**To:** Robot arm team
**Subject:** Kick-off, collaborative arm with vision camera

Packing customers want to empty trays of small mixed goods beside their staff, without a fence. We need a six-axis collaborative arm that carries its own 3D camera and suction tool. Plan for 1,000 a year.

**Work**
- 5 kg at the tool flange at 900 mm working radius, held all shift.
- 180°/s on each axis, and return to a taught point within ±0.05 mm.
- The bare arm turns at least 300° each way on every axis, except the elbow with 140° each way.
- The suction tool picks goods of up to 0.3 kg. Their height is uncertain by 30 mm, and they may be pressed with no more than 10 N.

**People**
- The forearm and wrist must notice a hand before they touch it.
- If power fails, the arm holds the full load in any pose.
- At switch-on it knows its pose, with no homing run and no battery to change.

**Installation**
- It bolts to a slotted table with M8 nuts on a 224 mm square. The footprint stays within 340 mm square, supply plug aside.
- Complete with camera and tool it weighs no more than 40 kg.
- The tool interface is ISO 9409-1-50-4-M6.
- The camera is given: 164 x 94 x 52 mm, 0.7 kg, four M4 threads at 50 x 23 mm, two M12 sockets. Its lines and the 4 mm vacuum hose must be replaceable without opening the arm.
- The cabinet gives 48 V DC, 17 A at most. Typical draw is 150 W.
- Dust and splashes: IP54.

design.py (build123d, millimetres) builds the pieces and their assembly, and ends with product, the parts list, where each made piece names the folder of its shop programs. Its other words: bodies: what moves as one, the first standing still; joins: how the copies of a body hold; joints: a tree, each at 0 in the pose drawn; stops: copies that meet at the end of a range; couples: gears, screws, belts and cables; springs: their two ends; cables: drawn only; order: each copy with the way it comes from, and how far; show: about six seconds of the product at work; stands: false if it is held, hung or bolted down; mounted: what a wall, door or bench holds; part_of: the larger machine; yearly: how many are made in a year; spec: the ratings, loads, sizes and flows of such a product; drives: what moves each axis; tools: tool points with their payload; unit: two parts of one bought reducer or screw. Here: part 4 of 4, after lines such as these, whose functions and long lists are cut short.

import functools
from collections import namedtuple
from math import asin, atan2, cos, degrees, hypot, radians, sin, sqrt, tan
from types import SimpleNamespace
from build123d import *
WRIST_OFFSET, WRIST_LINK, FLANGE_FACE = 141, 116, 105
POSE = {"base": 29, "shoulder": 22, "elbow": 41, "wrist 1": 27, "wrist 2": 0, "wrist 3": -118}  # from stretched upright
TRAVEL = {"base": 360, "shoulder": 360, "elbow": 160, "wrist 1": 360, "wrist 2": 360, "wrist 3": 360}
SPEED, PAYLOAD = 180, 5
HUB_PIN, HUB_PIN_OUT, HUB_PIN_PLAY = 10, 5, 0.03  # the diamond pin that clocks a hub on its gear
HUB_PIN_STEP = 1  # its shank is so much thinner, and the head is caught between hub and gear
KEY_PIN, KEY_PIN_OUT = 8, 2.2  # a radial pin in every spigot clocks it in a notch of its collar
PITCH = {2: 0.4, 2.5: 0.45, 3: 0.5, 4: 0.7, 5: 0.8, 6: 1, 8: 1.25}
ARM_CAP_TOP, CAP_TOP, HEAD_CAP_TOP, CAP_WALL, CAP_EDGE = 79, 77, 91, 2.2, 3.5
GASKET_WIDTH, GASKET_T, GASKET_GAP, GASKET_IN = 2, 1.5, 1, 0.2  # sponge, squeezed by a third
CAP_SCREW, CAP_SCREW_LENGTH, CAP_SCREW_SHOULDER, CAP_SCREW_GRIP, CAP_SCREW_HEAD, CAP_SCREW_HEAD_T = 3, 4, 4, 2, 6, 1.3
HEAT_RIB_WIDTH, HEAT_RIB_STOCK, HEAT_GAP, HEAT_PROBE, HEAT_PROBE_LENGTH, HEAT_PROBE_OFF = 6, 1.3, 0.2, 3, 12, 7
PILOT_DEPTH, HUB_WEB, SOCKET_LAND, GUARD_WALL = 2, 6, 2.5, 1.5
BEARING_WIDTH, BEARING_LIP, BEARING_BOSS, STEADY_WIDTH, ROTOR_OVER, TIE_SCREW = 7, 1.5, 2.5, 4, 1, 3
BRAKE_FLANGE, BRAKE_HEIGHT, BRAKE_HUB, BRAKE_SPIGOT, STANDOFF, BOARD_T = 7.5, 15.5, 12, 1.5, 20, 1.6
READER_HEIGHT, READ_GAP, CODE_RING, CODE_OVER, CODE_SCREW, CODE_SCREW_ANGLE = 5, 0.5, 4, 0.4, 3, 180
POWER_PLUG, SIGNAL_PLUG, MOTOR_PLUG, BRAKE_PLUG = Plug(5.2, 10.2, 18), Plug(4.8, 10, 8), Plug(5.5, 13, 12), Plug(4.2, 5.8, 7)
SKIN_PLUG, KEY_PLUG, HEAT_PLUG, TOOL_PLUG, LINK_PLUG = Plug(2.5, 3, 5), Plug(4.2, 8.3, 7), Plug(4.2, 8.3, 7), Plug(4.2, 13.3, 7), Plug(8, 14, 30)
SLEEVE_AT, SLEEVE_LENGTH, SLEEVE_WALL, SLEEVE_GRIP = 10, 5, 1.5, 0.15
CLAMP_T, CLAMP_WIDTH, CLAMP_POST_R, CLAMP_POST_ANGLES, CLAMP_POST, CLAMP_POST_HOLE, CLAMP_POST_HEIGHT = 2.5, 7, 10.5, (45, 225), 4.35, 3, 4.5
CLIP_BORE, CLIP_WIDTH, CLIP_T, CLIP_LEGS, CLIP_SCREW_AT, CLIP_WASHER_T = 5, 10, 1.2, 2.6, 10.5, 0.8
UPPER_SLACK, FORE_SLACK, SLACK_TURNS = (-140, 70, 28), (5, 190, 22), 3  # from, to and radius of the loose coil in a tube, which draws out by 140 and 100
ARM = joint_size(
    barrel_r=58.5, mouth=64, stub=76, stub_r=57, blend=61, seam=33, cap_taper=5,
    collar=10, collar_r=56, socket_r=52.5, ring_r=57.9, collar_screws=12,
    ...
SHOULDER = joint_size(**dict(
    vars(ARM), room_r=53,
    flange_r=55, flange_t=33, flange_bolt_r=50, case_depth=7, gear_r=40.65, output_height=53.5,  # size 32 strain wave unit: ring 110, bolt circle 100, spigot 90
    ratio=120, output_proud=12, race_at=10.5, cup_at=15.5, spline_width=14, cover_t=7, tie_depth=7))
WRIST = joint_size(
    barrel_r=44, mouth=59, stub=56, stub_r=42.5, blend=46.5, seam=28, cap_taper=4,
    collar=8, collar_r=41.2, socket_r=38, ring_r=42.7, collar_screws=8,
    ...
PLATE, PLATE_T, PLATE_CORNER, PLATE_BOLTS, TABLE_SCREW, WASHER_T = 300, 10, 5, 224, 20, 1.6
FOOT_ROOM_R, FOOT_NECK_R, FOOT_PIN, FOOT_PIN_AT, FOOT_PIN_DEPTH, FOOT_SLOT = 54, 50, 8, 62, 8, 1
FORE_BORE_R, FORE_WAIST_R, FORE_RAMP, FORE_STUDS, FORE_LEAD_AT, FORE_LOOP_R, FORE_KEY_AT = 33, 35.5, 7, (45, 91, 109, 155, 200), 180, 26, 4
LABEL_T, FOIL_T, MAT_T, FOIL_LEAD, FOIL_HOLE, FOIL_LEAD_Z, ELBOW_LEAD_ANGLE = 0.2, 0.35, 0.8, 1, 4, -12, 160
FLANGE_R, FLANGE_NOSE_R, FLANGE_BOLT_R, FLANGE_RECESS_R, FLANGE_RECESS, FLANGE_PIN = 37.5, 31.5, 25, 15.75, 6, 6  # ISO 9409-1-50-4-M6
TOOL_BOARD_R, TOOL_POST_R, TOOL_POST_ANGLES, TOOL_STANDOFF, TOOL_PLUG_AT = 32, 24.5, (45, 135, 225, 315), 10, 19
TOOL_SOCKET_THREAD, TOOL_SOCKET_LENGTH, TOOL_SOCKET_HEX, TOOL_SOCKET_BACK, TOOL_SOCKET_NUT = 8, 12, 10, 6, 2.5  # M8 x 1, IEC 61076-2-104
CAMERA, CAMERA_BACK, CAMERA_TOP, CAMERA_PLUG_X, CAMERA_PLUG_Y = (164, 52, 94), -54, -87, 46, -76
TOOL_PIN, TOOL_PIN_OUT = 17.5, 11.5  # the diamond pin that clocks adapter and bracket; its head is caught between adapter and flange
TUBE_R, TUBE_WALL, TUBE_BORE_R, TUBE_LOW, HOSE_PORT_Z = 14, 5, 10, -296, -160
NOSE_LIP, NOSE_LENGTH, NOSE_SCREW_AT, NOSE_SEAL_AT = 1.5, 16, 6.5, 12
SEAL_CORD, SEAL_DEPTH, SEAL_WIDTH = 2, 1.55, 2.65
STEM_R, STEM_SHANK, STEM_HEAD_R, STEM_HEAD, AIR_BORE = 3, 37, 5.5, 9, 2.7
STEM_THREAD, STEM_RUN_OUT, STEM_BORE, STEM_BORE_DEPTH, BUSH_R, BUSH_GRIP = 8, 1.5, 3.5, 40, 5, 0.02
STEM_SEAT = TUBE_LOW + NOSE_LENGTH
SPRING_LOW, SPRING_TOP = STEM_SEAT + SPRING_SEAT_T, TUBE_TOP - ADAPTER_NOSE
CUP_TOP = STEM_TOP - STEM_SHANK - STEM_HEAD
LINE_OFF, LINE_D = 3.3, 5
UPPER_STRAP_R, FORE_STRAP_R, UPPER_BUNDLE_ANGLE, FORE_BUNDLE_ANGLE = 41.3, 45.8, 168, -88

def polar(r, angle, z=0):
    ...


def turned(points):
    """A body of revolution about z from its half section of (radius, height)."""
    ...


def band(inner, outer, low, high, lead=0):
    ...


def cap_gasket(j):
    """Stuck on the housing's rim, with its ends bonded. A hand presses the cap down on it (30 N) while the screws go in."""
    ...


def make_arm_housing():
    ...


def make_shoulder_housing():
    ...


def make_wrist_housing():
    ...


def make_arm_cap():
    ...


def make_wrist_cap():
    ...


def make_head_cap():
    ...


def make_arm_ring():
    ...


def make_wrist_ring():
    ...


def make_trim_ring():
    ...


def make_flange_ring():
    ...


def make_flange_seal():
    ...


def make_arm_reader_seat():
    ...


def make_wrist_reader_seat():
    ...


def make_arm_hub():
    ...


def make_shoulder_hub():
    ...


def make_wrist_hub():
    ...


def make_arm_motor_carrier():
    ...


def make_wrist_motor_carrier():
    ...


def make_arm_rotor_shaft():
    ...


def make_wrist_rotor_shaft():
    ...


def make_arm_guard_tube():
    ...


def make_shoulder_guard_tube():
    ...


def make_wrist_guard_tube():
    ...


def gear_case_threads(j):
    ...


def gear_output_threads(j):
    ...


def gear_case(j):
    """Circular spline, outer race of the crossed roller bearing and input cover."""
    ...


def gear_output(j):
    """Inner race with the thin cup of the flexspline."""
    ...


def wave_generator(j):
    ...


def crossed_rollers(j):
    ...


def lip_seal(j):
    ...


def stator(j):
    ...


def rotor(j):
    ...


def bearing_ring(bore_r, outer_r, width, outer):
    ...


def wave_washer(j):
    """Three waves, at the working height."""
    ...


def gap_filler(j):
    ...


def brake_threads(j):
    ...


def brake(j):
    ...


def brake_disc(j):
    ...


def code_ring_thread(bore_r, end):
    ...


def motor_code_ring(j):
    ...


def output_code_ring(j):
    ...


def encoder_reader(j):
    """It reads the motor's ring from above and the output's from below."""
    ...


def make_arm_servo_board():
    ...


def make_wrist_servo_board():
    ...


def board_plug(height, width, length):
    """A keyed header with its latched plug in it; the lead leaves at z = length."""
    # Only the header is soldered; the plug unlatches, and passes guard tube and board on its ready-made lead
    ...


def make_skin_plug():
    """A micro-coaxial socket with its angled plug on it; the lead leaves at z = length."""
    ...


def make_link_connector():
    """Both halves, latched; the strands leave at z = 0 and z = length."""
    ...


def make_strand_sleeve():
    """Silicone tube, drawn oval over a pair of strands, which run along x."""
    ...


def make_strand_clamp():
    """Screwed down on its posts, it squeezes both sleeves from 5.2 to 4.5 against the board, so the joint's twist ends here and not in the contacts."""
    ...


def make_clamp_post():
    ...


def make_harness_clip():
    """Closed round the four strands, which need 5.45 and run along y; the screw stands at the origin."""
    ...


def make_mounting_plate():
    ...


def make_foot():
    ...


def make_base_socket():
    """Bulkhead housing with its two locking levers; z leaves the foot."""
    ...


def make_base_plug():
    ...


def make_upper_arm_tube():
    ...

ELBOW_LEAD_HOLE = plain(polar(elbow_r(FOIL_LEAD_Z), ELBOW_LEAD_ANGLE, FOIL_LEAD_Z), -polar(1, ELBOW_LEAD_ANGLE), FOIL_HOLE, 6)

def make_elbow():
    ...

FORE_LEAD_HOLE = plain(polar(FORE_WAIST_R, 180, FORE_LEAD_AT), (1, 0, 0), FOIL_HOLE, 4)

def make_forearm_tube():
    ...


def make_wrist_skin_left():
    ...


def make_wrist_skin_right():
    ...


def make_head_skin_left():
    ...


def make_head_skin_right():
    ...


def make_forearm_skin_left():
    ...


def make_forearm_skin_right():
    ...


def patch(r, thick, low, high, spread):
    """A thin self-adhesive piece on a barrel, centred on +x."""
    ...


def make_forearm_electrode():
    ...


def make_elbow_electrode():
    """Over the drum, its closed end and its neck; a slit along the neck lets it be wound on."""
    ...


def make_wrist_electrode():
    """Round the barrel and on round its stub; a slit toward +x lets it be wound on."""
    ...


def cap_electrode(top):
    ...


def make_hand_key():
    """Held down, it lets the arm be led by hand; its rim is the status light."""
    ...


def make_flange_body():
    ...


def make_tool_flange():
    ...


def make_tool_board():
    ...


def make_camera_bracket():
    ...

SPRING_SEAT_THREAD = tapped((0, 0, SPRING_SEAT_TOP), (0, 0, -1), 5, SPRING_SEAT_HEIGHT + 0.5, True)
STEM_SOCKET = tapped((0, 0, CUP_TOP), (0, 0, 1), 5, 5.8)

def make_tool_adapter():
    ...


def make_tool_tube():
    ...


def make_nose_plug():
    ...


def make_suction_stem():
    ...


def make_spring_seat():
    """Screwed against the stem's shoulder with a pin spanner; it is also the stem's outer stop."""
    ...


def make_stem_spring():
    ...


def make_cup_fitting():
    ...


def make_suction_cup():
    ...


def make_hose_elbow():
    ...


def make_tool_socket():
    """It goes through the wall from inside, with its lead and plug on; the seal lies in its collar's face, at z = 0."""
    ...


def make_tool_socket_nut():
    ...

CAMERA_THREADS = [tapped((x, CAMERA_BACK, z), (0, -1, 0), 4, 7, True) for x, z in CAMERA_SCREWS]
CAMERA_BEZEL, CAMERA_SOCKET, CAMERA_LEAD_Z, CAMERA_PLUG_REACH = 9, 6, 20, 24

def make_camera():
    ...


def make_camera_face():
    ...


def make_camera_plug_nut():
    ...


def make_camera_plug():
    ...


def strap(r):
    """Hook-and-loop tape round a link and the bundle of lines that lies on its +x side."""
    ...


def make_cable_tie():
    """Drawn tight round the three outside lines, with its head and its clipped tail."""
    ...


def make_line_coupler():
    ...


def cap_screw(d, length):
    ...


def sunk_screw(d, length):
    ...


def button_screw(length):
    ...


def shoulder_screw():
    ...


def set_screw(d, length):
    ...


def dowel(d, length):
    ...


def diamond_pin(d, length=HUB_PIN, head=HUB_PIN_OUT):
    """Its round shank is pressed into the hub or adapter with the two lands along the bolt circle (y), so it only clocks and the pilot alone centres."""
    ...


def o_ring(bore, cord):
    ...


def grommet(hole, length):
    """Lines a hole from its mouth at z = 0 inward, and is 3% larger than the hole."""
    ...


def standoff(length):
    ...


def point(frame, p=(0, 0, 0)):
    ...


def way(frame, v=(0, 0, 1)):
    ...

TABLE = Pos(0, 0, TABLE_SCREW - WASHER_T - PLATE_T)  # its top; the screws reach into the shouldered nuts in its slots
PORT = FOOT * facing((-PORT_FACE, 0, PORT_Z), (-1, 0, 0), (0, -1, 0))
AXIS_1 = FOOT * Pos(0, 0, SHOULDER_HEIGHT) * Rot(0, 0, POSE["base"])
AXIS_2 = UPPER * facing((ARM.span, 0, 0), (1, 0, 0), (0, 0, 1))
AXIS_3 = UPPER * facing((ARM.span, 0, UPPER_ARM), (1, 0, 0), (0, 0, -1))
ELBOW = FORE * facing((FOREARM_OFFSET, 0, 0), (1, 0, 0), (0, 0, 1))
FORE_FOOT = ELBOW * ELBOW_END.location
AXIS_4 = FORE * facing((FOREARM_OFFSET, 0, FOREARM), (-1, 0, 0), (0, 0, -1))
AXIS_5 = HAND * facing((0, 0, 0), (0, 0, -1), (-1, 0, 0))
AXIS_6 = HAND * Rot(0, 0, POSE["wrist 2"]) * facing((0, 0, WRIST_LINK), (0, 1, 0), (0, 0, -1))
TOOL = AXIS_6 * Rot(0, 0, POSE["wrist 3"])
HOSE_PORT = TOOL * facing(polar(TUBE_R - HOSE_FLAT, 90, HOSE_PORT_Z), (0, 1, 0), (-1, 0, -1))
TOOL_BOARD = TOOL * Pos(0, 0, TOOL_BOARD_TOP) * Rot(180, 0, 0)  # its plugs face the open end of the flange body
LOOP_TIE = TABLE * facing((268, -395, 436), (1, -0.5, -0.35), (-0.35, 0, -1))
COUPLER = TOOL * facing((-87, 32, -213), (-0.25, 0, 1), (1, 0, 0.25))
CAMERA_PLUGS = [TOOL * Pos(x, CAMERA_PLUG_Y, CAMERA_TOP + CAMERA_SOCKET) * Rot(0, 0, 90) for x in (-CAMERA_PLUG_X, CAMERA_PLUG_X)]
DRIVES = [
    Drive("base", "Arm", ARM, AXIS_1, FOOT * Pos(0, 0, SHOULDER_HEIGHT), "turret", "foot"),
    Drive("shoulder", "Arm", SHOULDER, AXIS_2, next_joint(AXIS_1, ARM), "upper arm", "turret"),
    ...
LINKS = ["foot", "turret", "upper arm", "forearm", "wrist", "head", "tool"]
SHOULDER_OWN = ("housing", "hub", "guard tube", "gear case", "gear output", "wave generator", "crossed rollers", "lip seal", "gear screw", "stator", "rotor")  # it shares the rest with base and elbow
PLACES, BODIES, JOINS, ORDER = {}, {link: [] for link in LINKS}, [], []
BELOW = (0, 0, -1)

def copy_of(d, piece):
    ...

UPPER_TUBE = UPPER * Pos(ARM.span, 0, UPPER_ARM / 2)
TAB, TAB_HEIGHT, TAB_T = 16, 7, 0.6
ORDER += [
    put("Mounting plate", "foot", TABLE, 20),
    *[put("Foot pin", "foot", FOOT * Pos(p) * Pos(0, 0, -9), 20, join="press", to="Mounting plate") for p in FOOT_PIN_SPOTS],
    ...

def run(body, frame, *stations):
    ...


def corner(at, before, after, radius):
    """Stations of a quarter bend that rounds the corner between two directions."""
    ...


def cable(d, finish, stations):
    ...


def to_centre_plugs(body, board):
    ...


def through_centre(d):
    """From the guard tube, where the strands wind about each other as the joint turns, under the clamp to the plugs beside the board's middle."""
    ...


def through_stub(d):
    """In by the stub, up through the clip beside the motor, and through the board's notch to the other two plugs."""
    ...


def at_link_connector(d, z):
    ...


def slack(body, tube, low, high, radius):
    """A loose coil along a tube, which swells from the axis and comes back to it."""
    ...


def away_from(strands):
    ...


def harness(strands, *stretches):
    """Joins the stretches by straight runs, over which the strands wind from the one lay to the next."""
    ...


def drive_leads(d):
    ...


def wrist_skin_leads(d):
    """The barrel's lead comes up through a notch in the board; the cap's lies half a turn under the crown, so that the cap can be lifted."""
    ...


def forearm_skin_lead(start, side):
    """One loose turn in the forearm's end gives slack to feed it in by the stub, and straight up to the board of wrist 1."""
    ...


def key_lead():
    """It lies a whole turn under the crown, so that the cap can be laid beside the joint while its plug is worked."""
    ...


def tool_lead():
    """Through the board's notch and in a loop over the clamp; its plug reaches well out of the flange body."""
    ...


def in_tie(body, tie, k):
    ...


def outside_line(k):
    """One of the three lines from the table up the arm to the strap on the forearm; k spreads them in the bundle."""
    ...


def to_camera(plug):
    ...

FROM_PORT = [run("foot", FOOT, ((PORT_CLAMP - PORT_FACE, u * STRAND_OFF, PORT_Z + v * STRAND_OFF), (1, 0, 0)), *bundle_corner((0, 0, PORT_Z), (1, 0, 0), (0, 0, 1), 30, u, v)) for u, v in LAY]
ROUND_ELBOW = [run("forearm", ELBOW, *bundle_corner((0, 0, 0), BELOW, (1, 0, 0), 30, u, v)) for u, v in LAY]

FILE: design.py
CABLES = [
    cable(12, "black rubber", run("foot", PORT, ((0, 0, 106), (0, 0, 1))) + run("foot", TABLE, ((-226, -45, 30), (-0.25, -1, -0.2)), ((-238, -200, 6), (0, -1, 0)))),
    *harness(FROM_PORT, through_centre(DRIVES[0])),
    *harness(away_from(through_stub(DRIVES[0])), through_centre(DRIVES[1])),
    *harness(away_from(through_stub(DRIVES[1])), slack("upper arm", UPPER_TUBE, *UPPER_SLACK), at_link_connector(DRIVES[2], 0)),
    *harness(away_from(through_centre(DRIVES[2])), ROUND_ELBOW, slack("forearm", FORE_FOOT, *FORE_SLACK), at_link_connector(DRIVES[3], 0)),
    *[strand for d in DRIVES[2:4] for strand in harness(at_link_connector(d, LINK_PLUG.length), through_stub(d))],
    *harness(away_from(through_centre(DRIVES[3])), through_stub(DRIVES[4])),
    *harness(away_from(through_centre(DRIVES[4])), through_stub(DRIVES[5])),
    *harness(away_from(through_centre(DRIVES[5])), to_centre_plugs("tool", TOOL_BOARD)),
    tool_lead(),
    *[lead for d in DRIVES for lead in drive_leads(d)],
    *[lead for d in DRIVES[3:] for lead in wrist_skin_leads(d)],
    forearm_skin_lead(run("forearm", ELBOW, *[(ELBOW_LEAD_HOLE.at + ELBOW_LEAD_HOLE.along * deep, ELBOW_LEAD_HOLE.along) for deep in (0, 8)])
                      + run("forearm", FORE_FOOT, *[(polar(FORE_LOOP_R + 1, 220, z), (0, 0, 1)) for z in (0, FORE_LEAD_AT - 20)]), 1),
    forearm_skin_lead(run("forearm", FORE_FOOT, (FORE_LEAD_HOLE.at, (1, 0, 0)), *corner((3 - FORE_LOOP_R, 0, FORE_LEAD_AT), (1, 0, 0), (0, -1, 0), 6)), -1),
    key_lead(),
    cable(LINE_D, "black rubber", outside_line(0) + run("forearm", TABLE, ((176, -322, 560), (0.1, -0.3, -1)), ((214, -358, 470), (0.7, -0.4, -0.7))) + in_tie("forearm", LOOP_TIE, 0)
          + run("tool", TOOL, ((-103, 40, -262), (-0.05, -0.1, 1)), ((-113, 30, -182), (0, -0.1, 1)), ((-78, 0, -118), (0.8, -0.7, 0.6))) + to_camera(CAMERA_PLUGS[0])),
    cable(LINE_D, "black rubber", outside_line(1) + run("forearm", TABLE, ((205, -322, 565), (0.1, -0.3, -1)), ((218, -362, 482), (0.6, -0.4, -0.7))) + in_tie("forearm", LOOP_TIE, 2)
          + run("forearm", TABLE, ((306, -418, 424), (1, -0.2, 0.1))) + run("tool", TOOL, ((-81, 32, -258), (0, 0, 1))) + run("tool", COUPLER, *[((0, 0, z), (0, 0, 1)) for z in (-20, 20)])
          + run("tool", TOOL, ((-96, 36, -176), (-0.1, 0.2, 1)), ((-30, 52, -128), (1, 0.1, 0.1)), ((42, 14, -122), (0.3, -1, 0.1))) + to_camera(CAMERA_PLUGS[1])),
    cable(4, "black rubber", outside_line(2) + run("forearm", TABLE, ((172, -328, 560), (0.1, -0.3, -1)), ((211, -358, 466), (0.7, -0.4, -0.7))) + in_tie("forearm", LOOP_TIE, 1)
          + run("tool", HOSE_PORT, ((110, 0, 20), (-1, 0, -0.2)), ((18, 0, 10), (-1, 0, 0))))]


# ================================================================ the list of pieces
SILVER, WHITE, BLUE, BLACK = "#a9abb5 paint", "#f1f0f3 plastic", "#1f2f7a plastic", "#14151a anodised"


def made(piece, material, finish, **more):
    return {piece: {"folder": piece.lower().replace(" ", "_"), "material": material, "finish": finish, **more}}


def unit(name, material, finish, grams, **more):
    return {"bought": name, "material": material, "finish": finish, "grams": grams, **more}


def thread(d, start, end, male=False, pitch=None):
    return {"male": male, "d": d, "pitch": pitch or PITCH[d], "from": list(start), "to": list(end)}


def threads(holes):
    return [thread(h.thread, h.at, h.at + h.along * h.tapped, pitch=h.pitch) for h in holes if h.thread]


def joint_pieces(kind, j, gear, motor, holding, case_metal, grams, screws):
    g = SimpleNamespace(**grams)
    motor += ", with 10k thermistor in the winding"
    brake_name = f"spring-applied brake, thin hollow-shaft type, {holding} N m, 24 V 6 W, held open at 12 V"
    encoder = f"dual magnetic ring encoder, absolute 19 bit, multi-turn without battery, 3.3 V, outside {2 * j.reader_r:g}"
    bearing = f"thin section bearing {2 * j.journal_r} x {2 * j.bearing_r} x {BEARING_WIDTH}, radial, shielded, greased for life, clearance C3"
    steady = f"thin section bearing {2 * j.guard_r:g} x {2 * j.steady_r:g} x {STEADY_WIDTH}, radial, shielded, greased for life, clearance C3"
    pieces = {
        "gear case": unit(gear, case_metal, "grey steel", g.case, threads=threads(gear_case_threads(j))),
        "gear output": unit(gear, "bearing steel", "bright steel", g.output, threads=threads(gear_output_threads(j))),
        "wave generator": unit(gear, "alloy steel", "bright steel", g.wave),
        "crossed rollers": unit(gear, "bearing steel", "ground steel", g.rollers),
        "lip seal": unit(gear, "rubber NBR", "black rubber", 2),
        "stator": unit(motor, "laminated silicon steel with potted copper windings", "copper", g.stator),
        "rotor": unit(motor, "steel ring with neodymium magnets", "nickel", g.rotor),
        "bearing inner ring": unit(bearing, "bearing steel", "ground steel", g.bearing * 0.4),
        "bearing outer ring": unit(bearing, "bearing steel", "ground steel", g.bearing * 0.6),
        "wave washer": unit(f"wave spring washer for bearing, {2 * j.bearing_r - 0.4:g} x {2 * j.wave_bore_r:g} x {j.wave_t}, {j.wave_force} N", "spring steel", "bright steel", g.washer, flexible=True),
        "gap filler": unit("two-part thermal gap filler, 3.5 W/mK, cures in place", "filled silicone", "#d9a7b4 plastic", g.filler),
        "cap gasket": unit(f"self-adhesive closed-cell sponge strip {GASKET_WIDTH} x {GASKET_T}, light grey", "EPDM foam", "#c9cace plastic", 0.2),
        "brake": unit(brake_name, "steel", "blackened steel", g.brake, threads=threads(brake_threads(j))),
        "brake disc": unit(brake_name, "steel", "grey steel", g.disc),
        "guard bearing inner ring": unit(steady, "bearing steel", "ground steel", g.steady * 0.45),
        "guard bearing outer ring": unit(steady, "bearing steel", "ground steel", g.steady * 0.55),
        "motor code ring": unit(f"magnetic code ring on tapped steel hub, bore {2 * j.code_r:g}", "stainless steel", "blackened steel", g.ring, threads=threads([code_ring_thread(j.code_r, j.shaft_top)])),
        "output code ring": unit(f"magnetic code ring on tapped steel hub, bore {2 * j.neck_r:g}", "stainless steel", "blackened steel", g.ring * 0.7, threads=threads([code_ring_thread(j.neck_r, j.guard_top)])),
        "encoder reader": unit(encoder, "FR4", "black plastic", g.reader),
        "harness grommet": unit(f"sleeve grommet for a {2 * (j.guard_r - GUARD_WALL):g} hole", "silicone rubber", "black rubber", 0.4),
        "key pin": {"bought": f"ISO2338 {j.dowel}x{KEY_PIN}"},
        "dowel": unit(f"diamond locating pin, hardened, relieved head {j.dowel} x {HUB_PIN_OUT}, shank {j.dowel - HUB_PIN_STEP} x {HUB_PIN - HUB_PIN_OUT}", "tool steel", "ground steel", g.pin),
        **{f"{use} screw": {"bought": f"ISO4762 M{d}x{length}"} for use, (d, length) in screws.items()}}
    return {**made(f"{kind} housing", "aluminium A380", SILVER), **made(f"{kind} cap", "PC-ABS", WHITE), **made(f"{kind} ring", "rubber NBR", BLUE),
            **made(f"{kind} hub", "aluminium 7075-T6", "aluminium"), **made(f"{kind} motor carrier", "aluminium 6061-T6", "aluminium"),
            **made(f"{kind} rotor shaft", "steel C45", "blackened steel"), **made(f"{kind} guard tube", "aluminium 6061-T6", "aluminium"),
            **made(f"{kind} reader seat", "aluminium 6061-T6", "aluminium"), **made(f"{kind} servo board", "FR4", "green"), **{f"{kind} {name}": entry for name, entry in pieces.items()}}


ARM_SCREWS = {"gear": (ARM.screw, 16), "hub": (ARM.screw, 12), "tie": (TIE_SCREW, 65)}
SHOULDER_SCREWS = {"gear": (SHOULDER.screw, 40)}
WRIST_SCREWS = {"gear": (WRIST.screw, 12), "hub": (WRIST.screw, 12), "tie": (TIE_SCREW, 55)}
CAMERA_NAME, CUP_NAME, M12_NAME = "structured-light 3D camera 24 V 36 W, Ethernet", "bellows suction cup 15 mm, 1.5 folds, silicone, M5 male, 6 N", "M12 cable plug, angled, with locking nut"
PORT_NAME = "rectangular connector set size 10A: bulkhead housing with two levers, hood with cable gland, keyed inserts with cable clamp, 10 poles of 16 A, two for each power core"
ARM_GRAMS = dict(case=1040, output=545, wave=400, rollers=30, stator=480, rotor=160, bearing=25, steady=5, brake=345, disc=56, ring=19, reader=12, washer=1.6, filler=2, pin=0.6)
SHOULDER_PIECES = joint_pieces("Shoulder", SHOULDER, "strain wave reducer, high-torque hollow unit 32 in a slim case, 120 to 1, 178 N m, peak 459 N m",
                               "frameless torque motor 76 x 26, bore 38, 2.05 N m, peak 5.6 N m, wound for 3600 rpm at 48 V", 2, "alloy steel", dict(ARM_GRAMS, case=1480, output=470, wave=650), SHOULDER_SCREWS)
PIECES = {
    **joint_pieces("Arm", ARM, "strain wave reducer, high-torque hollow unit 25, 100 to 1, 140 N m average, peak 204 N m", "frameless torque motor 76 x 26, bore 38, 2.05 N m, peak 5.6 N m, wound for 3000 rpm at 48 V", 2,
                   "alloy steel", ARM_GRAMS, ARM_SCREWS),
    **{f"Shoulder {piece}": SHOULDER_PIECES[f"Shoulder {piece}"] for piece in SHOULDER_OWN},
    **joint_pieces("Wrist", WRIST, "strain wave reducer, lightweight hollow unit 17 with aluminium case, 100 to 1, 24 N m, peak 54 N m", "frameless torque motor 50 x 14, bore 26, 0.42 N m, peak 1.2 N m, 3800 rpm at 48 V", 0.5,
                   "aluminium with steel spline and race", dict(case=300, output=275, wave=195, rollers=21, stator=113, rotor=44, bearing=18, steady=3.4, brake=165, disc=31, ring=13, reader=7, washer=0.7, filler=0.8, pin=0.3), WRIST_SCREWS),
    **made("Mounting plate", "mild steel S235", "#4a4d50 paint"),
    **made("Foot", "aluminium A356", SILVER),
    **made("Upper arm tube", "aluminium A356", SILVER),
    **made("Elbow", "aluminium A356", SILVER),
    **made("Forearm tube", "aluminium 6061-T6", "aluminium"),
    **made("Head cap", "PC-ABS", WHITE),
    **made("Screw band", "rubber NBR", "#a9abb5 plastic", folder="arm_ring"),
    **made("Trim ring", "rubber NBR", "#34478c plastic"),
    **made("Flange ring", "rubber NBR", BLUE),
    **made("Flange seal", "rubber NBR", "black rubber"),
    **made("Strand clamp", "PA6-GF30", "black plastic"),
    **{name: entry for skin in ("Forearm", "Wrist", "Head") for hand in ("left", "right") for name, entry in made(f"{skin} skin {hand}", "silicone", "#e4e3e7 plastic").items()},
    **made("Flange body", "aluminium 7075-T6", "aluminium"),
    **made("Tool board", "FR4", "green"),
    **made("Tool flange", "aluminium 7075-T6", "aluminium"),
    **made("Camera bracket", "aluminium 5052-H32", BLACK),
    **made("Tool adapter", "aluminium 6061-T6", BLACK),
    **made("Tool tube", "aluminium 6061-T6", BLACK),
    **made("Nose plug", "aluminium 6061-T6", BLACK),
    **made("Spring seat", "aluminium 6061-T6", "aluminium", threads=threads([SPRING_SEAT_THREAD])),
    **made("Stem spring", "stainless steel 304", "stainless steel"),
    **made("Suction stem", "alloy steel 42CrMo4", "nickel", threads=[thread(5, (0, 0, STEM_SEAT + STEM_RUN_OUT), (0, 0, STEM_SEAT + STEM_THREAD), True), *threads([STEM_SOCKET])]),
    "Set screw": {"bought": "ISO4026 M3x5"},
    "Code ring screw": {"bought": f"ISO4026 M2x{CODE_SCREW}"},
    "Reader screw": {"bought": "ISO4762 M2x10"},
    "Board screw": {"bought": "ISO4762 M3x6"},
    "Cap screw": unit(f"low-head socket shoulder screw {CAP_SCREW_SHOULDER} x {CAP_SCREW_GRIP}, M{CAP_SCREW}, with locking patch, head painted white", "stainless steel", "#f1f0f3 paint", 0.6,
                      threads=[thread(CAP_SCREW, (0, 0, 0), (0, 0, -CAP_SCREW_LENGTH), True)]),
    "Clamp screw": {"bought": "ISO4762 M2x6"},
    "Clip screw": {"bought": "ISO4762 M4x10"},
    "Clip washer": {"bought": "ISO7089 M4"},
    "Arm collar screw": {"bought": "ISO10642 M4x10"},
    "Wrist collar screw": {"bought": "ISO10642 M3x8"},
    "Tube screw": {"bought": "ISO10642 M3x8", "finish": "stainless steel"},
    "Tool board screw": {"bought": "ISO4762 M3x6"},
    "Socket screw": {"bought": "ISO4762 M3x10"},
    "Camera screw": {"bought": "ISO4762 M4x10"},
    "Tool screw": {"bought": "ISO4762 M6x20"},
    "Foot screw": {"bought": "ISO4762 M8x20", "finish": "zinc steel"},
    "Table screw": {"bought": "ISO7380 M8x20", "finish": "zinc steel", "hosted": True},
    "Washer": {"bought": "ISO7089 M8"},
    "Foot pin": {"bought": "ISO2338 8x16"},
    "Tool pin": unit(f"diamond locating pin, hardened, relieved head {FLANGE_PIN} x {TOOL_PIN_OUT}, shank {FLANGE_PIN - HUB_PIN_STEP} x {TOOL_PIN - TOOL_PIN_OUT:g}", "tool steel", "ground steel", 2.6),
    "Tube O-ring": {"bought": "ORING 16.5x2"},
    "Stem bush": unit(f"sintered bronze bush {2 * STEM_R} x {2 * BUSH_R} x {NOSE_LENGTH}", "sintered bronze", "bronze", 5.3),
    **{name: unit(f"male-female hexagon standoff M3 x {length} + 6, 5.5 across flats, brass", "brass", "brass", length / 5, threads=[thread(3, (0, 0, 0), (0, 0, -6), True), thread(3, (0, 0, length), (0, 0, length - 7))])
       for name, length in (("Standoff", STANDOFF), ("Tool standoff", TOOL_STANDOFF))},
    "Harness plug": unit("keyed board connector with latched plug, angled, 5 mm pitch, 2 poles, 20 A", "PA66", "black plastic", 2.5),
    "Motor plug": unit("keyed motor connector with plug, 3 poles, 15 A, 30 A peak", "PA66", "yellow plastic", 3),
    "Signal plug": unit("keyed board connector with plug, 2 mm pitch, 4 poles, 2 A", "PA66", "white plastic", 0.5),
    **{name: unit(f"keyed board connector with latched plug, 1.25 mm pitch, {poles} poles, 1 A", "PA66", "white plastic", poles / 10) for name, poles in (("Brake plug", 2), ("Thermistor plug", 4), ("Key plug", 4), ("Tool plug", 8))},
    "Link connector": unit("keyed in-line hybrid connector pair with latch, 2 poles of 20 A and 4 poles of 2 A", "PA66", "black plastic", 6),
    "Gear thermistor": unit(f"NTC thermistor probe 10k, sleeve {HEAT_PROBE} x {HEAT_PROBE_LENGTH}, with twin lead", "stainless steel", "stainless steel", 0.4),
    "Skin plug": unit("micro-coaxial board connector U.FL with angled plug", "brass", "gold", 0.1),
    "Hand key": unit("self-adhesive membrane key 24, with status LED 3.3 V 5 mA and lead 180 long", "polyester", "#d5d7df plastic", 2),
    "Base socket": unit(PORT_NAME, "die-cast aluminium", "#85888c paint", 110),
    "Base plug": unit(PORT_NAME, "die-cast aluminium", "#b0b2b4 paint", 130),
    "Tool socket": unit("M8 tool socket for mounting from inside, with seal and lead 70 long, IP67, 8 poles, 30 V 1.5 A", "brass", "nickel", 6,
                        threads=[thread(TOOL_SOCKET_THREAD, (0, 0, 0), (0, 0, TOOL_SOCKET_LENGTH), True, 1)]),
    "Tool socket nut": unit(f"thin panel nut M8x1, hexagon {TOOL_SOCKET_HEX}, {TOOL_SOCKET_NUT} thick, brass", "brass", "nickel", 0.8, threads=[thread(TOOL_SOCKET_THREAD, (0, 0, 0), (0, 0, TOOL_SOCKET_NUT), pitch=1)]),
    "Forearm electrode": unit("self-adhesive capacitive electrode mat with guard layer 223 x 187", "polyimide on foam", "copper", 16, flexible=True),
    "Elbow electrode": unit("self-adhesive capacitive electrode mat with guard layer, cut in petals for the elbow", "polyimide on foam", "copper", 15, flexible=True),
    "Wrist electrode": unit("self-adhesive capacitive electrode foil with guard layer, cut in petals for the wrist barrel and stub", "polyimide", "copper", 10, flexible=True),
    "Wrist cap electrode": unit("self-adhesive capacitive electrode foil with guard layer, cut in petals for the wrist cap", "polyimide", "copper", 6, flexible=True),
    "Head cap electrode": unit("self-adhesive capacitive electrode foil with guard layer, cut in petals for the head cap", "polyimide", "copper", 7, flexible=True),
    "Strand sleeve": unit(f"silicone sleeve 3 x 6, {SLEEVE_LENGTH} long", "silicone rubber", "black rubber", 0.13),
    "Clamp post": unit(f"solder-on spacer M2 x {CLAMP_POST_HEIGHT}, tinned steel", "steel", "nickel", 0.45, threads=[thread(2, (0, 0, CLAMP_POST_HEIGHT), (0, 0, -1.4))]),
    "Harness clip": unit("nylon P-clip 5 mm, 10 wide, M4, black", "PA66", "black plastic", 0.6, flexible=True),
    "Electrode grommet": unit(f"sleeve grommet for a {FOIL_HOLE} hole", "silicone rubber", "black rubber", 0.04),
    "Zero tab": unit("self-adhesive zero mark 16 x 7", "rubber", BLUE, 0.1, flexible=True),
    "Wrist zero tab": unit("self-adhesive zero mark 12 x 7", "polyester", BLUE, 0.02, flexible=True),
    "Rating plate": unit("self-adhesive rating plate 50 x 60", "polyester", "#d5d7df plastic", 1, flexible=True),
    "Camera": unit(CAMERA_NAME, "aluminium", "#44454d paint", 670, threads=threads(CAMERA_THREADS) + [
        thread(12, (x, CAMERA_PLUG_Y, CAMERA_TOP + 3), (x, CAMERA_PLUG_Y, CAMERA_TOP + 2 * CAMERA_SOCKET), True, 1) for x in (-CAMERA_PLUG_X, CAMERA_PLUG_X)]),
    "Camera face": unit(CAMERA_NAME, "PC", "#15161a plastic", 30),
    "Camera plug nut": unit(M12_NAME, "brass", "nickel", 7, threads=[thread(12, (0, 0, 0), (0, 0, CAMERA_SOCKET), pitch=1)]),
    "Camera plug": unit(M12_NAME, "PA66", "black plastic", 9),
    "Cup fitting": unit(CUP_NAME, "brass", "nickel", 2.2, threads=[thread(5, (0, 0, 0), (0, 0, 4.5), True)]),
    "Suction cup": unit(CUP_NAME, "silicone rubber", "translucent white", 0.6, flexible=True),
    "Hose elbow": unit("push-in elbow M5, 4 mm tube, swivelling, for vacuum", "brass", "black plastic", 4, threads=[thread(5, (0, 0, 0), (0, 0, -3.5), True)]),
    "Cable tie": unit("cable tie 3.6 x 140, nylon, 180 N", "PA66", "black plastic", 0.4, flexible=True),
    "Line coupler": unit("in-line cable coupler M8", "PA66", "black plastic", 6),
    "Upper arm strap": unit("hook-and-loop strap 25 x 300", "fabric", "black fabric", 8, flexible=True),
    "Forearm strap": unit("hook-and-loop strap 25 x 330", "fabric", "black fabric", 9, flexible=True)}


def copies(piece, shape):
    return [where * shape for where in PLACES[piece]]


if __name__ == "__main__":
    assembly = Compound(children=[
        *copies("Mounting plate", make_mounting_plate()),  # Mounting plate
        *copies("Foot", make_foot()),  # Foot
        *copies("Base socket", make_base_socket()),  # Base socket
        *copies("Base plug", make_base_plug()),  # Base plug
        *copies("Upper arm tube", make_upper_arm_tube()),  # Upper arm tube
        *copies("Elbow", make_elbow()),  # Elbow
        *copies("Forearm tube", make_forearm_tube()),  # Forearm tube
        *copies("Arm housing", make_arm_housing()),  # Arm housing
        *copies("Arm cap", make_arm_cap()),  # Arm cap
        *copies("Arm ring", make_arm_ring()),  # Arm ring
        *copies("Arm hub", make_arm_hub()),  # Arm hub
        *copies("Arm motor carrier", make_arm_motor_carrier()),  # Arm motor carrier
        *copies("Arm rotor shaft", make_arm_rotor_shaft()),  # Arm rotor shaft
        *copies("Arm guard tube", make_arm_guard_tube()),  # Arm guard tube
        *copies("Arm servo board", make_arm_servo_board()),  # Arm servo board
        *copies("Arm gear case", gear_case(ARM)),  # Arm gear case
        *copies("Arm gear output", gear_output(ARM)),  # Arm gear output
        *copies("Arm wave generator", wave_generator(ARM)),  # Arm wave generator
        *copies("Arm crossed rollers", crossed_rollers(ARM)),  # Arm crossed rollers
        *copies("Arm lip seal", lip_seal(ARM)),  # Arm lip seal
        *copies("Arm stator", stator(ARM)),  # Arm stator
        *copies("Arm rotor", rotor(ARM)),  # Arm rotor
        *copies("Arm brake", brake(ARM)),  # Arm brake
        *copies("Arm brake disc", brake_disc(ARM)),  # Arm brake disc
        *copies("Arm motor code ring", motor_code_ring(ARM)),  # Arm motor code ring
        *copies("Arm output code ring", output_code_ring(ARM)),  # Arm output code ring
        *copies("Arm encoder reader", encoder_reader(ARM)),  # Arm encoder reader
        *copies("Arm reader seat", make_arm_reader_seat()),  # Arm reader seat
        *copies("Arm bearing inner ring", bearing_ring(ARM.journal_r, ARM.bearing_r, BEARING_WIDTH, False)),  # Arm bearing inner ring
        *copies("Arm bearing outer ring", bearing_ring(ARM.journal_r, ARM.bearing_r, BEARING_WIDTH, True)),  # Arm bearing outer ring
        *copies("Arm guard bearing inner ring", bearing_ring(ARM.guard_r, ARM.steady_r, STEADY_WIDTH, False)),  # Arm guard bearing inner ring
        *copies("Arm guard bearing outer ring", bearing_ring(ARM.guard_r, ARM.steady_r, STEADY_WIDTH, True)),  # Arm guard bearing outer ring
        *copies("Arm wave washer", wave_washer(ARM)),  # Arm wave washer
        *copies("Arm gap filler", gap_filler(ARM)),  # Arm gap filler

        *copies("Arm cap gasket", cap_gasket(ARM)),  # Arm cap gasket
        *copies("Arm key pin", dowel(ARM.dowel, KEY_PIN)),  # Arm key pin
        *copies("Arm harness grommet", grommet(2 * (ARM.guard_r - GUARD_WALL), HUB_WEB)),  # Arm harness grommet
        *copies("Arm dowel", diamond_pin(ARM.dowel)),  # Arm dowel
        *copies("Arm gear screw", cap_screw(*ARM_SCREWS["gear"])),  # Arm gear screw
        *copies("Arm hub screw", cap_screw(*ARM_SCREWS["hub"])),  # Arm hub screw
        *copies("Arm tie screw", cap_screw(*ARM_SCREWS["tie"])),  # Arm tie screw
        *copies("Shoulder housing", make_shoulder_housing()),  # Shoulder housing
        *copies("Shoulder hub", make_shoulder_hub()),  # Shoulder hub
        *copies("Shoulder guard tube", make_shoulder_guard_tube()),  # Shoulder guard tube
        *copies("Shoulder gear case", gear_case(SHOULDER)),  # Shoulder gear case
        *copies("Shoulder gear output", gear_output(SHOULDER)),  # Shoulder gear output
        *copies("Shoulder wave generator", wave_generator(SHOULDER)),  # Shoulder wave generator
        *copies("Shoulder crossed rollers", crossed_rollers(SHOULDER)),  # Shoulder crossed rollers
        *copies("Shoulder lip seal", lip_seal(SHOULDER)),  # Shoulder lip seal
        *copies("Shoulder stator", stator(SHOULDER)),  # Shoulder stator
        *copies("Shoulder rotor", rotor(SHOULDER)),  # Shoulder rotor
        *copies("Shoulder gear screw", cap_screw(*SHOULDER_SCREWS["gear"])),  # Shoulder gear screw
        *copies("Wrist housing", make_wrist_housing()),  # Wrist housing
        *copies("Wrist cap", make_wrist_cap()),  # Wrist cap
        *copies("Wrist ring", make_wrist_ring()),  # Wrist ring
        *copies("Wrist hub", make_wrist_hub()),  # Wrist hub
        *copies("Wrist motor carrier", make_wrist_motor_carrier()),  # Wrist motor carrier
        *copies("Wrist rotor shaft", make_wrist_rotor_shaft()),  # Wrist rotor shaft
        *copies("Wrist guard tube", make_wrist_guard_tube()),  # Wrist guard tube
        *copies("Wrist servo board", make_wrist_servo_board()),  # Wrist servo board
        *copies("Wrist gear case", gear_case(WRIST)),  # Wrist gear case
        *copies("Wrist gear output", gear_output(WRIST)),  # Wrist gear output
        *copies("Wrist wave generator", wave_generator(WRIST)),  # Wrist wave generator
        *copies("Wrist crossed rollers", crossed_rollers(WRIST)),  # Wrist crossed rollers
        *copies("Wrist lip seal", lip_seal(WRIST)),  # Wrist lip seal
        *copies("Wrist stator", stator(WRIST)),  # Wrist stator
        *copies("Wrist rotor", rotor(WRIST)),  # Wrist rotor
        *copies("Wrist brake", brake(WRIST)),  # Wrist brake
        *copies("Wrist brake disc", brake_disc(WRIST)),  # Wrist brake disc
        *copies("Wrist motor code ring", motor_code_ring(WRIST)),  # Wrist motor code ring
        *copies("Wrist output code ring", output_code_ring(WRIST)),  # Wrist output code ring
        *copies("Wrist encoder reader", encoder_reader(WRIST)),  # Wrist encoder reader
        *copies("Wrist reader seat", make_wrist_reader_seat()),  # Wrist reader seat
        *copies("Wrist bearing inner ring", bearing_ring(WRIST.journal_r, WRIST.bearing_r, BEARING_WIDTH, False)),  # Wrist bearing inner ring
        *copies("Wrist bearing outer ring", bearing_ring(WRIST.journal_r, WRIST.bearing_r, BEARING_WIDTH, True)),  # Wrist bearing outer ring
        *copies("Wrist guard bearing inner ring", bearing_ring(WRIST.guard_r, WRIST.steady_r, STEADY_WIDTH, False)),  # Wrist guard bearing inner ring
        *copies("Wrist guard bearing outer ring", bearing_ring(WRIST.guard_r, WRIST.steady_r, STEADY_WIDTH, True)),  # Wrist guard bearing outer ring
        *copies("Wrist wave washer", wave_washer(WRIST)),  # Wrist wave washer
        *copies("Wrist gap filler", gap_filler(WRIST)),  # Wrist gap filler
        *copies("Wrist cap gasket", cap_gasket(WRIST)),  # Wrist cap gasket
        *copies("Wrist key pin", dowel(WRIST.dowel, KEY_PIN)),  # Wrist key pin
        *copies("Wrist harness grommet", grommet(2 * (WRIST.guard_r - GUARD_WALL), HUB_WEB)),  # Wrist harness grommet
        *copies("Wrist dowel", diamond_pin(WRIST.dowel)),  # Wrist dowel
        *copies("Wrist gear screw", cap_screw(*WRIST_SCREWS["gear"])),  # Wrist gear screw
        *copies("Wrist hub screw", cap_screw(*WRIST_SCREWS["hub"])),  # Wrist hub screw
        *copies("Wrist tie screw", cap_screw(*WRIST_SCREWS["tie"])),  # Wrist tie screw
        *copies("Head cap", make_head_cap()),  # Head cap
        *copies("Trim ring", make_trim_ring()),  # Trim ring
        *copies("Flange ring", make_flange_ring()),  # Flange ring
        *copies("Flange seal", make_flange_seal()),  # Flange seal
        *copies("Standoff", standoff(STANDOFF)),  # Standoff
        *copies("Tool standoff", standoff(TOOL_STANDOFF)),  # Tool standoff
        *copies("Forearm skin left", make_forearm_skin_left()),  # Forearm skin left
        *copies("Forearm skin right", make_forearm_skin_right()),  # Forearm skin right
        *copies("Wrist skin left", make_wrist_skin_left()),  # Wrist skin left
        *copies("Wrist skin right", make_wrist_skin_right()),  # Wrist skin right
        *copies("Head skin left", make_head_skin_left()),  # Head skin left
        *copies("Head skin right", make_head_skin_right()),  # Head skin right
        *copies("Flange body", make_flange_body()),  # Flange body
        *copies("Tool board", make_tool_board()),  # Tool board
        *copies("Tool flange", make_tool_flange()),  # Tool flange
        *copies("Tool socket", make_tool_socket()),  # Tool socket
        *copies("Tool socket nut", make_tool_socket_nut()),  # Tool socket nut
        *copies("Camera bracket", make_camera_bracket()),  # Camera bracket
        *copies("Tool adapter", make_tool_adapter()),  # Tool adapter
        *copies("Tool tube", make_tool_tube()),  # Tool tube
        *copies("Nose plug", make_nose_plug()),  # Nose plug
        *copies("Suction stem", make_suction_stem()),  # Suction stem
        *copies("Stem bush", turned(band(STEM_R, BUSH_R + BUSH_GRIP, 0, NOSE_LENGTH, 0.3))),  # Stem bush
        *copies("Spring seat", make_spring_seat()),  # Spring seat
        *copies("Stem spring", make_stem_spring()),  # Stem spring
        *copies("Cup fitting", make_cup_fitting()),  # Cup fitting
        *copies("Suction cup", make_suction_cup()),  # Suction cup
        *copies("Hose elbow", make_hose_elbow()),  # Hose elbow
        *copies("Camera", make_camera()),  # Camera
        *copies("Camera face", make_camera_face()),  # Camera face
        *copies("Camera plug nut", make_camera_plug_nut()),  # Camera plug nut
        *copies("Camera plug", make_camera_plug()),  # Camera plug
        *copies("Screw band", make_arm_ring()),  # Screw band
        *copies("Harness plug", board_plug(*POWER_PLUG)),  # Harness plug
        *copies("Motor plug", board_plug(*MOTOR_PLUG)),  # Motor plug
        *copies("Signal plug", board_plug(*SIGNAL_PLUG)),  # Signal plug
        *copies("Brake plug", board_plug(*BRAKE_PLUG)),  # Brake plug
        *copies("Key plug", board_plug(*KEY_PLUG)),  # Key plug
        *copies("Tool plug", board_plug(*TOOL_PLUG)),  # Tool plug
        *copies("Skin plug", make_skin_plug()),  # Skin plug
        *copies("Thermistor plug", board_plug(*HEAT_PLUG)),  # Thermistor plug
        *copies("Gear thermistor", dowel(HEAT_PROBE, HEAT_PROBE_LENGTH)),  # Gear thermistor
        *copies("Link connector", make_link_connector()),  # Link connector
        *copies("Strand clamp", make_strand_clamp()),  # Strand clamp
        *copies("Strand sleeve", make_strand_sleeve()),  # Strand sleeve
        *copies("Clamp post", make_clamp_post()),  # Clamp post
        *copies("Harness clip", make_harness_clip()),  # Harness clip
        *copies("Hand key", make_hand_key()),  # Hand key
        *copies("Forearm electrode", make_forearm_electrode()),  # Forearm electrode
        *copies("Elbow electrode", make_elbow_electrode()),  # Elbow electrode
        *copies("Wrist electrode", make_wrist_electrode()),  # Wrist electrode
        *copies("Wrist cap electrode", cap_electrode(CAP_TOP)),  # Wrist cap electrode
        *copies("Head cap electrode", cap_electrode(HEAD_CAP_TOP)),  # Head cap electrode
        *copies("Electrode grommet", turned(band(FOIL_LEAD / 2, 1.03 * FOIL_HOLE / 2, -4.5, -0.2, 0.3))),  # Electrode grommet
        *copies("Zero tab", patch(ARM.barrel_r, TAB_T, 0, TAB_HEIGHT, TAB)),  # Zero tab
        *copies("Wrist zero tab", patch(WRIST.barrel_r, LABEL_T, 0, TAB_HEIGHT, TAB)),  # Wrist zero tab
        *copies("Rating plate", patch(ARM.barrel_r, LABEL_T, -60, 0, 49)),  # Rating plate
        *copies("Cable tie", make_cable_tie()),  # Cable tie
        *copies("Line coupler", make_line_coupler()),  # Line coupler
        *copies("Upper arm strap", strap(UPPER_STRAP_R)),  # Upper arm strap
        *copies("Forearm strap", strap(FORE_STRAP_R)),  # Forearm strap
        *copies("Set screw", set_screw(3, 5)),  # Set screw
        *copies("Code ring screw", set_screw(2, CODE_SCREW)),  # Code ring screw
        *copies("Reader screw", cap_screw(2, 10)),  # Reader screw
        *copies("Board screw", cap_screw(3, 6)),  # Board screw
        *copies("Cap screw", shoulder_screw()),  # Cap screw
        *copies("Clamp screw", cap_screw(2, 6)),  # Clamp screw
        *copies("Clip screw", cap_screw(4, 10)),  # Clip screw
        *copies("Clip washer", turned(band(2.15, 4.5, 0, CLIP_WASHER_T))),  # Clip washer
        *copies("Arm collar screw", sunk_screw(4, 10)),  # Arm collar screw
        *copies("Wrist collar screw", sunk_screw(3, 8)),  # Wrist collar screw
        *copies("Tube screw", sunk_screw(3, 8)),  # Tube screw
        *copies("Tool board screw", cap_screw(3, 6)),  # Tool board screw
        *copies("Socket screw", cap_screw(3, 10)),  # Socket screw
        *copies("Camera screw", cap_screw(4, 10)),  # Camera screw
        *copies("Tool screw", cap_screw(6, 20)),  # Tool screw
        *copies("Foot screw", cap_screw(8, 20)),  # Foot screw
        *copies("Table screw", button_screw(TABLE_SCREW)),  # Table screw
        *copies("Washer", turned(band(4.2, 8, 0, WASHER_T))),  # Washer
        *copies("Foot pin", dowel(FOOT_PIN, 16)),  # Foot pin
        *copies("Tool pin", diamond_pin(FLANGE_PIN, TOOL_PIN, TOOL_PIN_OUT)),  # Tool pin
        *copies("Tube O-ring", o_ring(16.5, SEAL_CORD)),  # Tube O-ring
    ])

# Rated and peak torque are the gear's, and the motors give more. At the shoulder they are what the board's current gives, and the gear bears more:
# the shoulder holds the arm stretched level with the full payload within its rating.
# The brakes hold 200 N m (shoulder 240, wrist 50) at the joint, so that a stop stays under the gear's peak.
TORQUE = {d.name: (165, 250) if d.size is SHOULDER else (87, 204) if d.size is ARM else (24, 54) for d in DRIVES}
AXES = [way(AXIS_1), way(AXIS_2), way(AXIS_3), way(AXIS_4, BELOW), way(AXIS_5, BELOW), way(AXIS_6)]

product = {
    "name": "Six-axis collaborative arm with sensing skin, 3D camera and suction tool",
    "yearly": 1000,
    "pieces": PIECES,
    "bodies": BODIES,
    "joins": JOINS,
    # The ranges are the bare arm's. In this cell the controller narrows them: the plate, the camera and the outside lines are in the way.
    "joints": [{"name": d.name, "type": "hinge", "on": LINKS[k], "moves": LINKS[k + 1], "at": point(d.frame), "axis": AXES[k],
                "range": [-TRAVEL[d.name] - POSE[d.name], TRAVEL[d.name] - POSE[d.name]]} for k, d in enumerate(DRIVES)]
              + [{"name": d.name + " rotor", "type": "hinge", "on": d.holder, "moves": d.name + " motor", "at": point(d.frame), "axis": AXES[k]} for k, d in enumerate(DRIVES)]
              + [{"name": "plunger", "type": "slide", "on": "tool", "moves": "plunger", "at": point(TOOL, (0, 0, TUBE_LOW)), "axis": way(TOOL), "range": [0, STEM_SHANK]}],
    "stops": [{"joint": "plunger", "at": 0, "between": ["Spring seat-1", "Nose plug-1"]}, {"joint": "plunger", "at": STEM_SHANK, "between": ["Suction stem-1", "Nose plug-1"]}],
    "springs": [{"copy": "Stem spring-1", "from": ["plunger", point(TOOL, (0, 0, SPRING_LOW))], "to": ["tool", point(TOOL, (0, 0, SPRING_TOP))]}],
    "couples": [{"follows": d.name + " rotor", "drive": d.name, "ratio": -d.size.ratio if d.holder == LINKS[k] else d.size.ratio, "unit": True,
                 "between": [copy_of(d, "wave generator"), copy_of(d, "gear output")]} for k, d in enumerate(DRIVES)],
    "drives": [{"joint": d.name, "by": [copy_of(d, "stator"), copy_of(d, "rotor")], "rated": TORQUE[d.name][0], "peak": TORQUE[d.name][1],
                "speed": SPEED, "brake": True} for d in DRIVES],
    # Camera and suction tool (1.2 kg) are part of the 5 kg payload; here the whole payload is laid on top of them
    "tools": [{"on": "Tool flange-1", "at": point(TOOL, (0, 0, -FLANGE_FACE)), "payload_kg": PAYLOAD}],
    "cables": CABLES,
    "order": ORDER,
    "show": [{"move": {"wrist 1": -15, "wrist 2": 25, "wrist 3": -40}, "seconds": 0.7},
             {"move": {"shoulder": 10, "elbow": 36, "wrist 1": -46, "wrist 2": 0, "wrist 3": -40}, "seconds": 1.1},
             {"move": {"plunger": 20}, "seconds": 0.3},
             {"move": {"shoulder": -20, "elbow": 10, "wrist 1": 10, "wrist 3": 0, "plunger": 0}, "seconds": 0.9},
             {"move": {"base": -100, "wrist 3": 60}, "seconds": 1.1},
             {"move": {"shoulder": 10, "elbow": 36, "wrist 1": -46}, "seconds": 0.9},
             {"move": {"base": 0, "shoulder": 0, "elbow": 0, "wrist 1": 0, "wrist 3": 0}, "seconds": 1.4}],
    "stands": False,
    "part_of": "picking cell with a slotted table",
    "mounted": ["Mounting plate-1", *[f"Table screw-{k}" for k in (1, 2, 3, 4)]],
    "spec": {"grams": 34480, "volts": 48, "watts": 150, "ip": 54, "mates": [["Tool flange-1", "PCD 50"]],
             "flows": [{"of": "air", "bar": 0.8, "in": point(TOOL, (0, 0, CUP_TOP - 12)), "out": point(HOSE_PORT, (15, 0, 10)), "bore": 2}]},
}
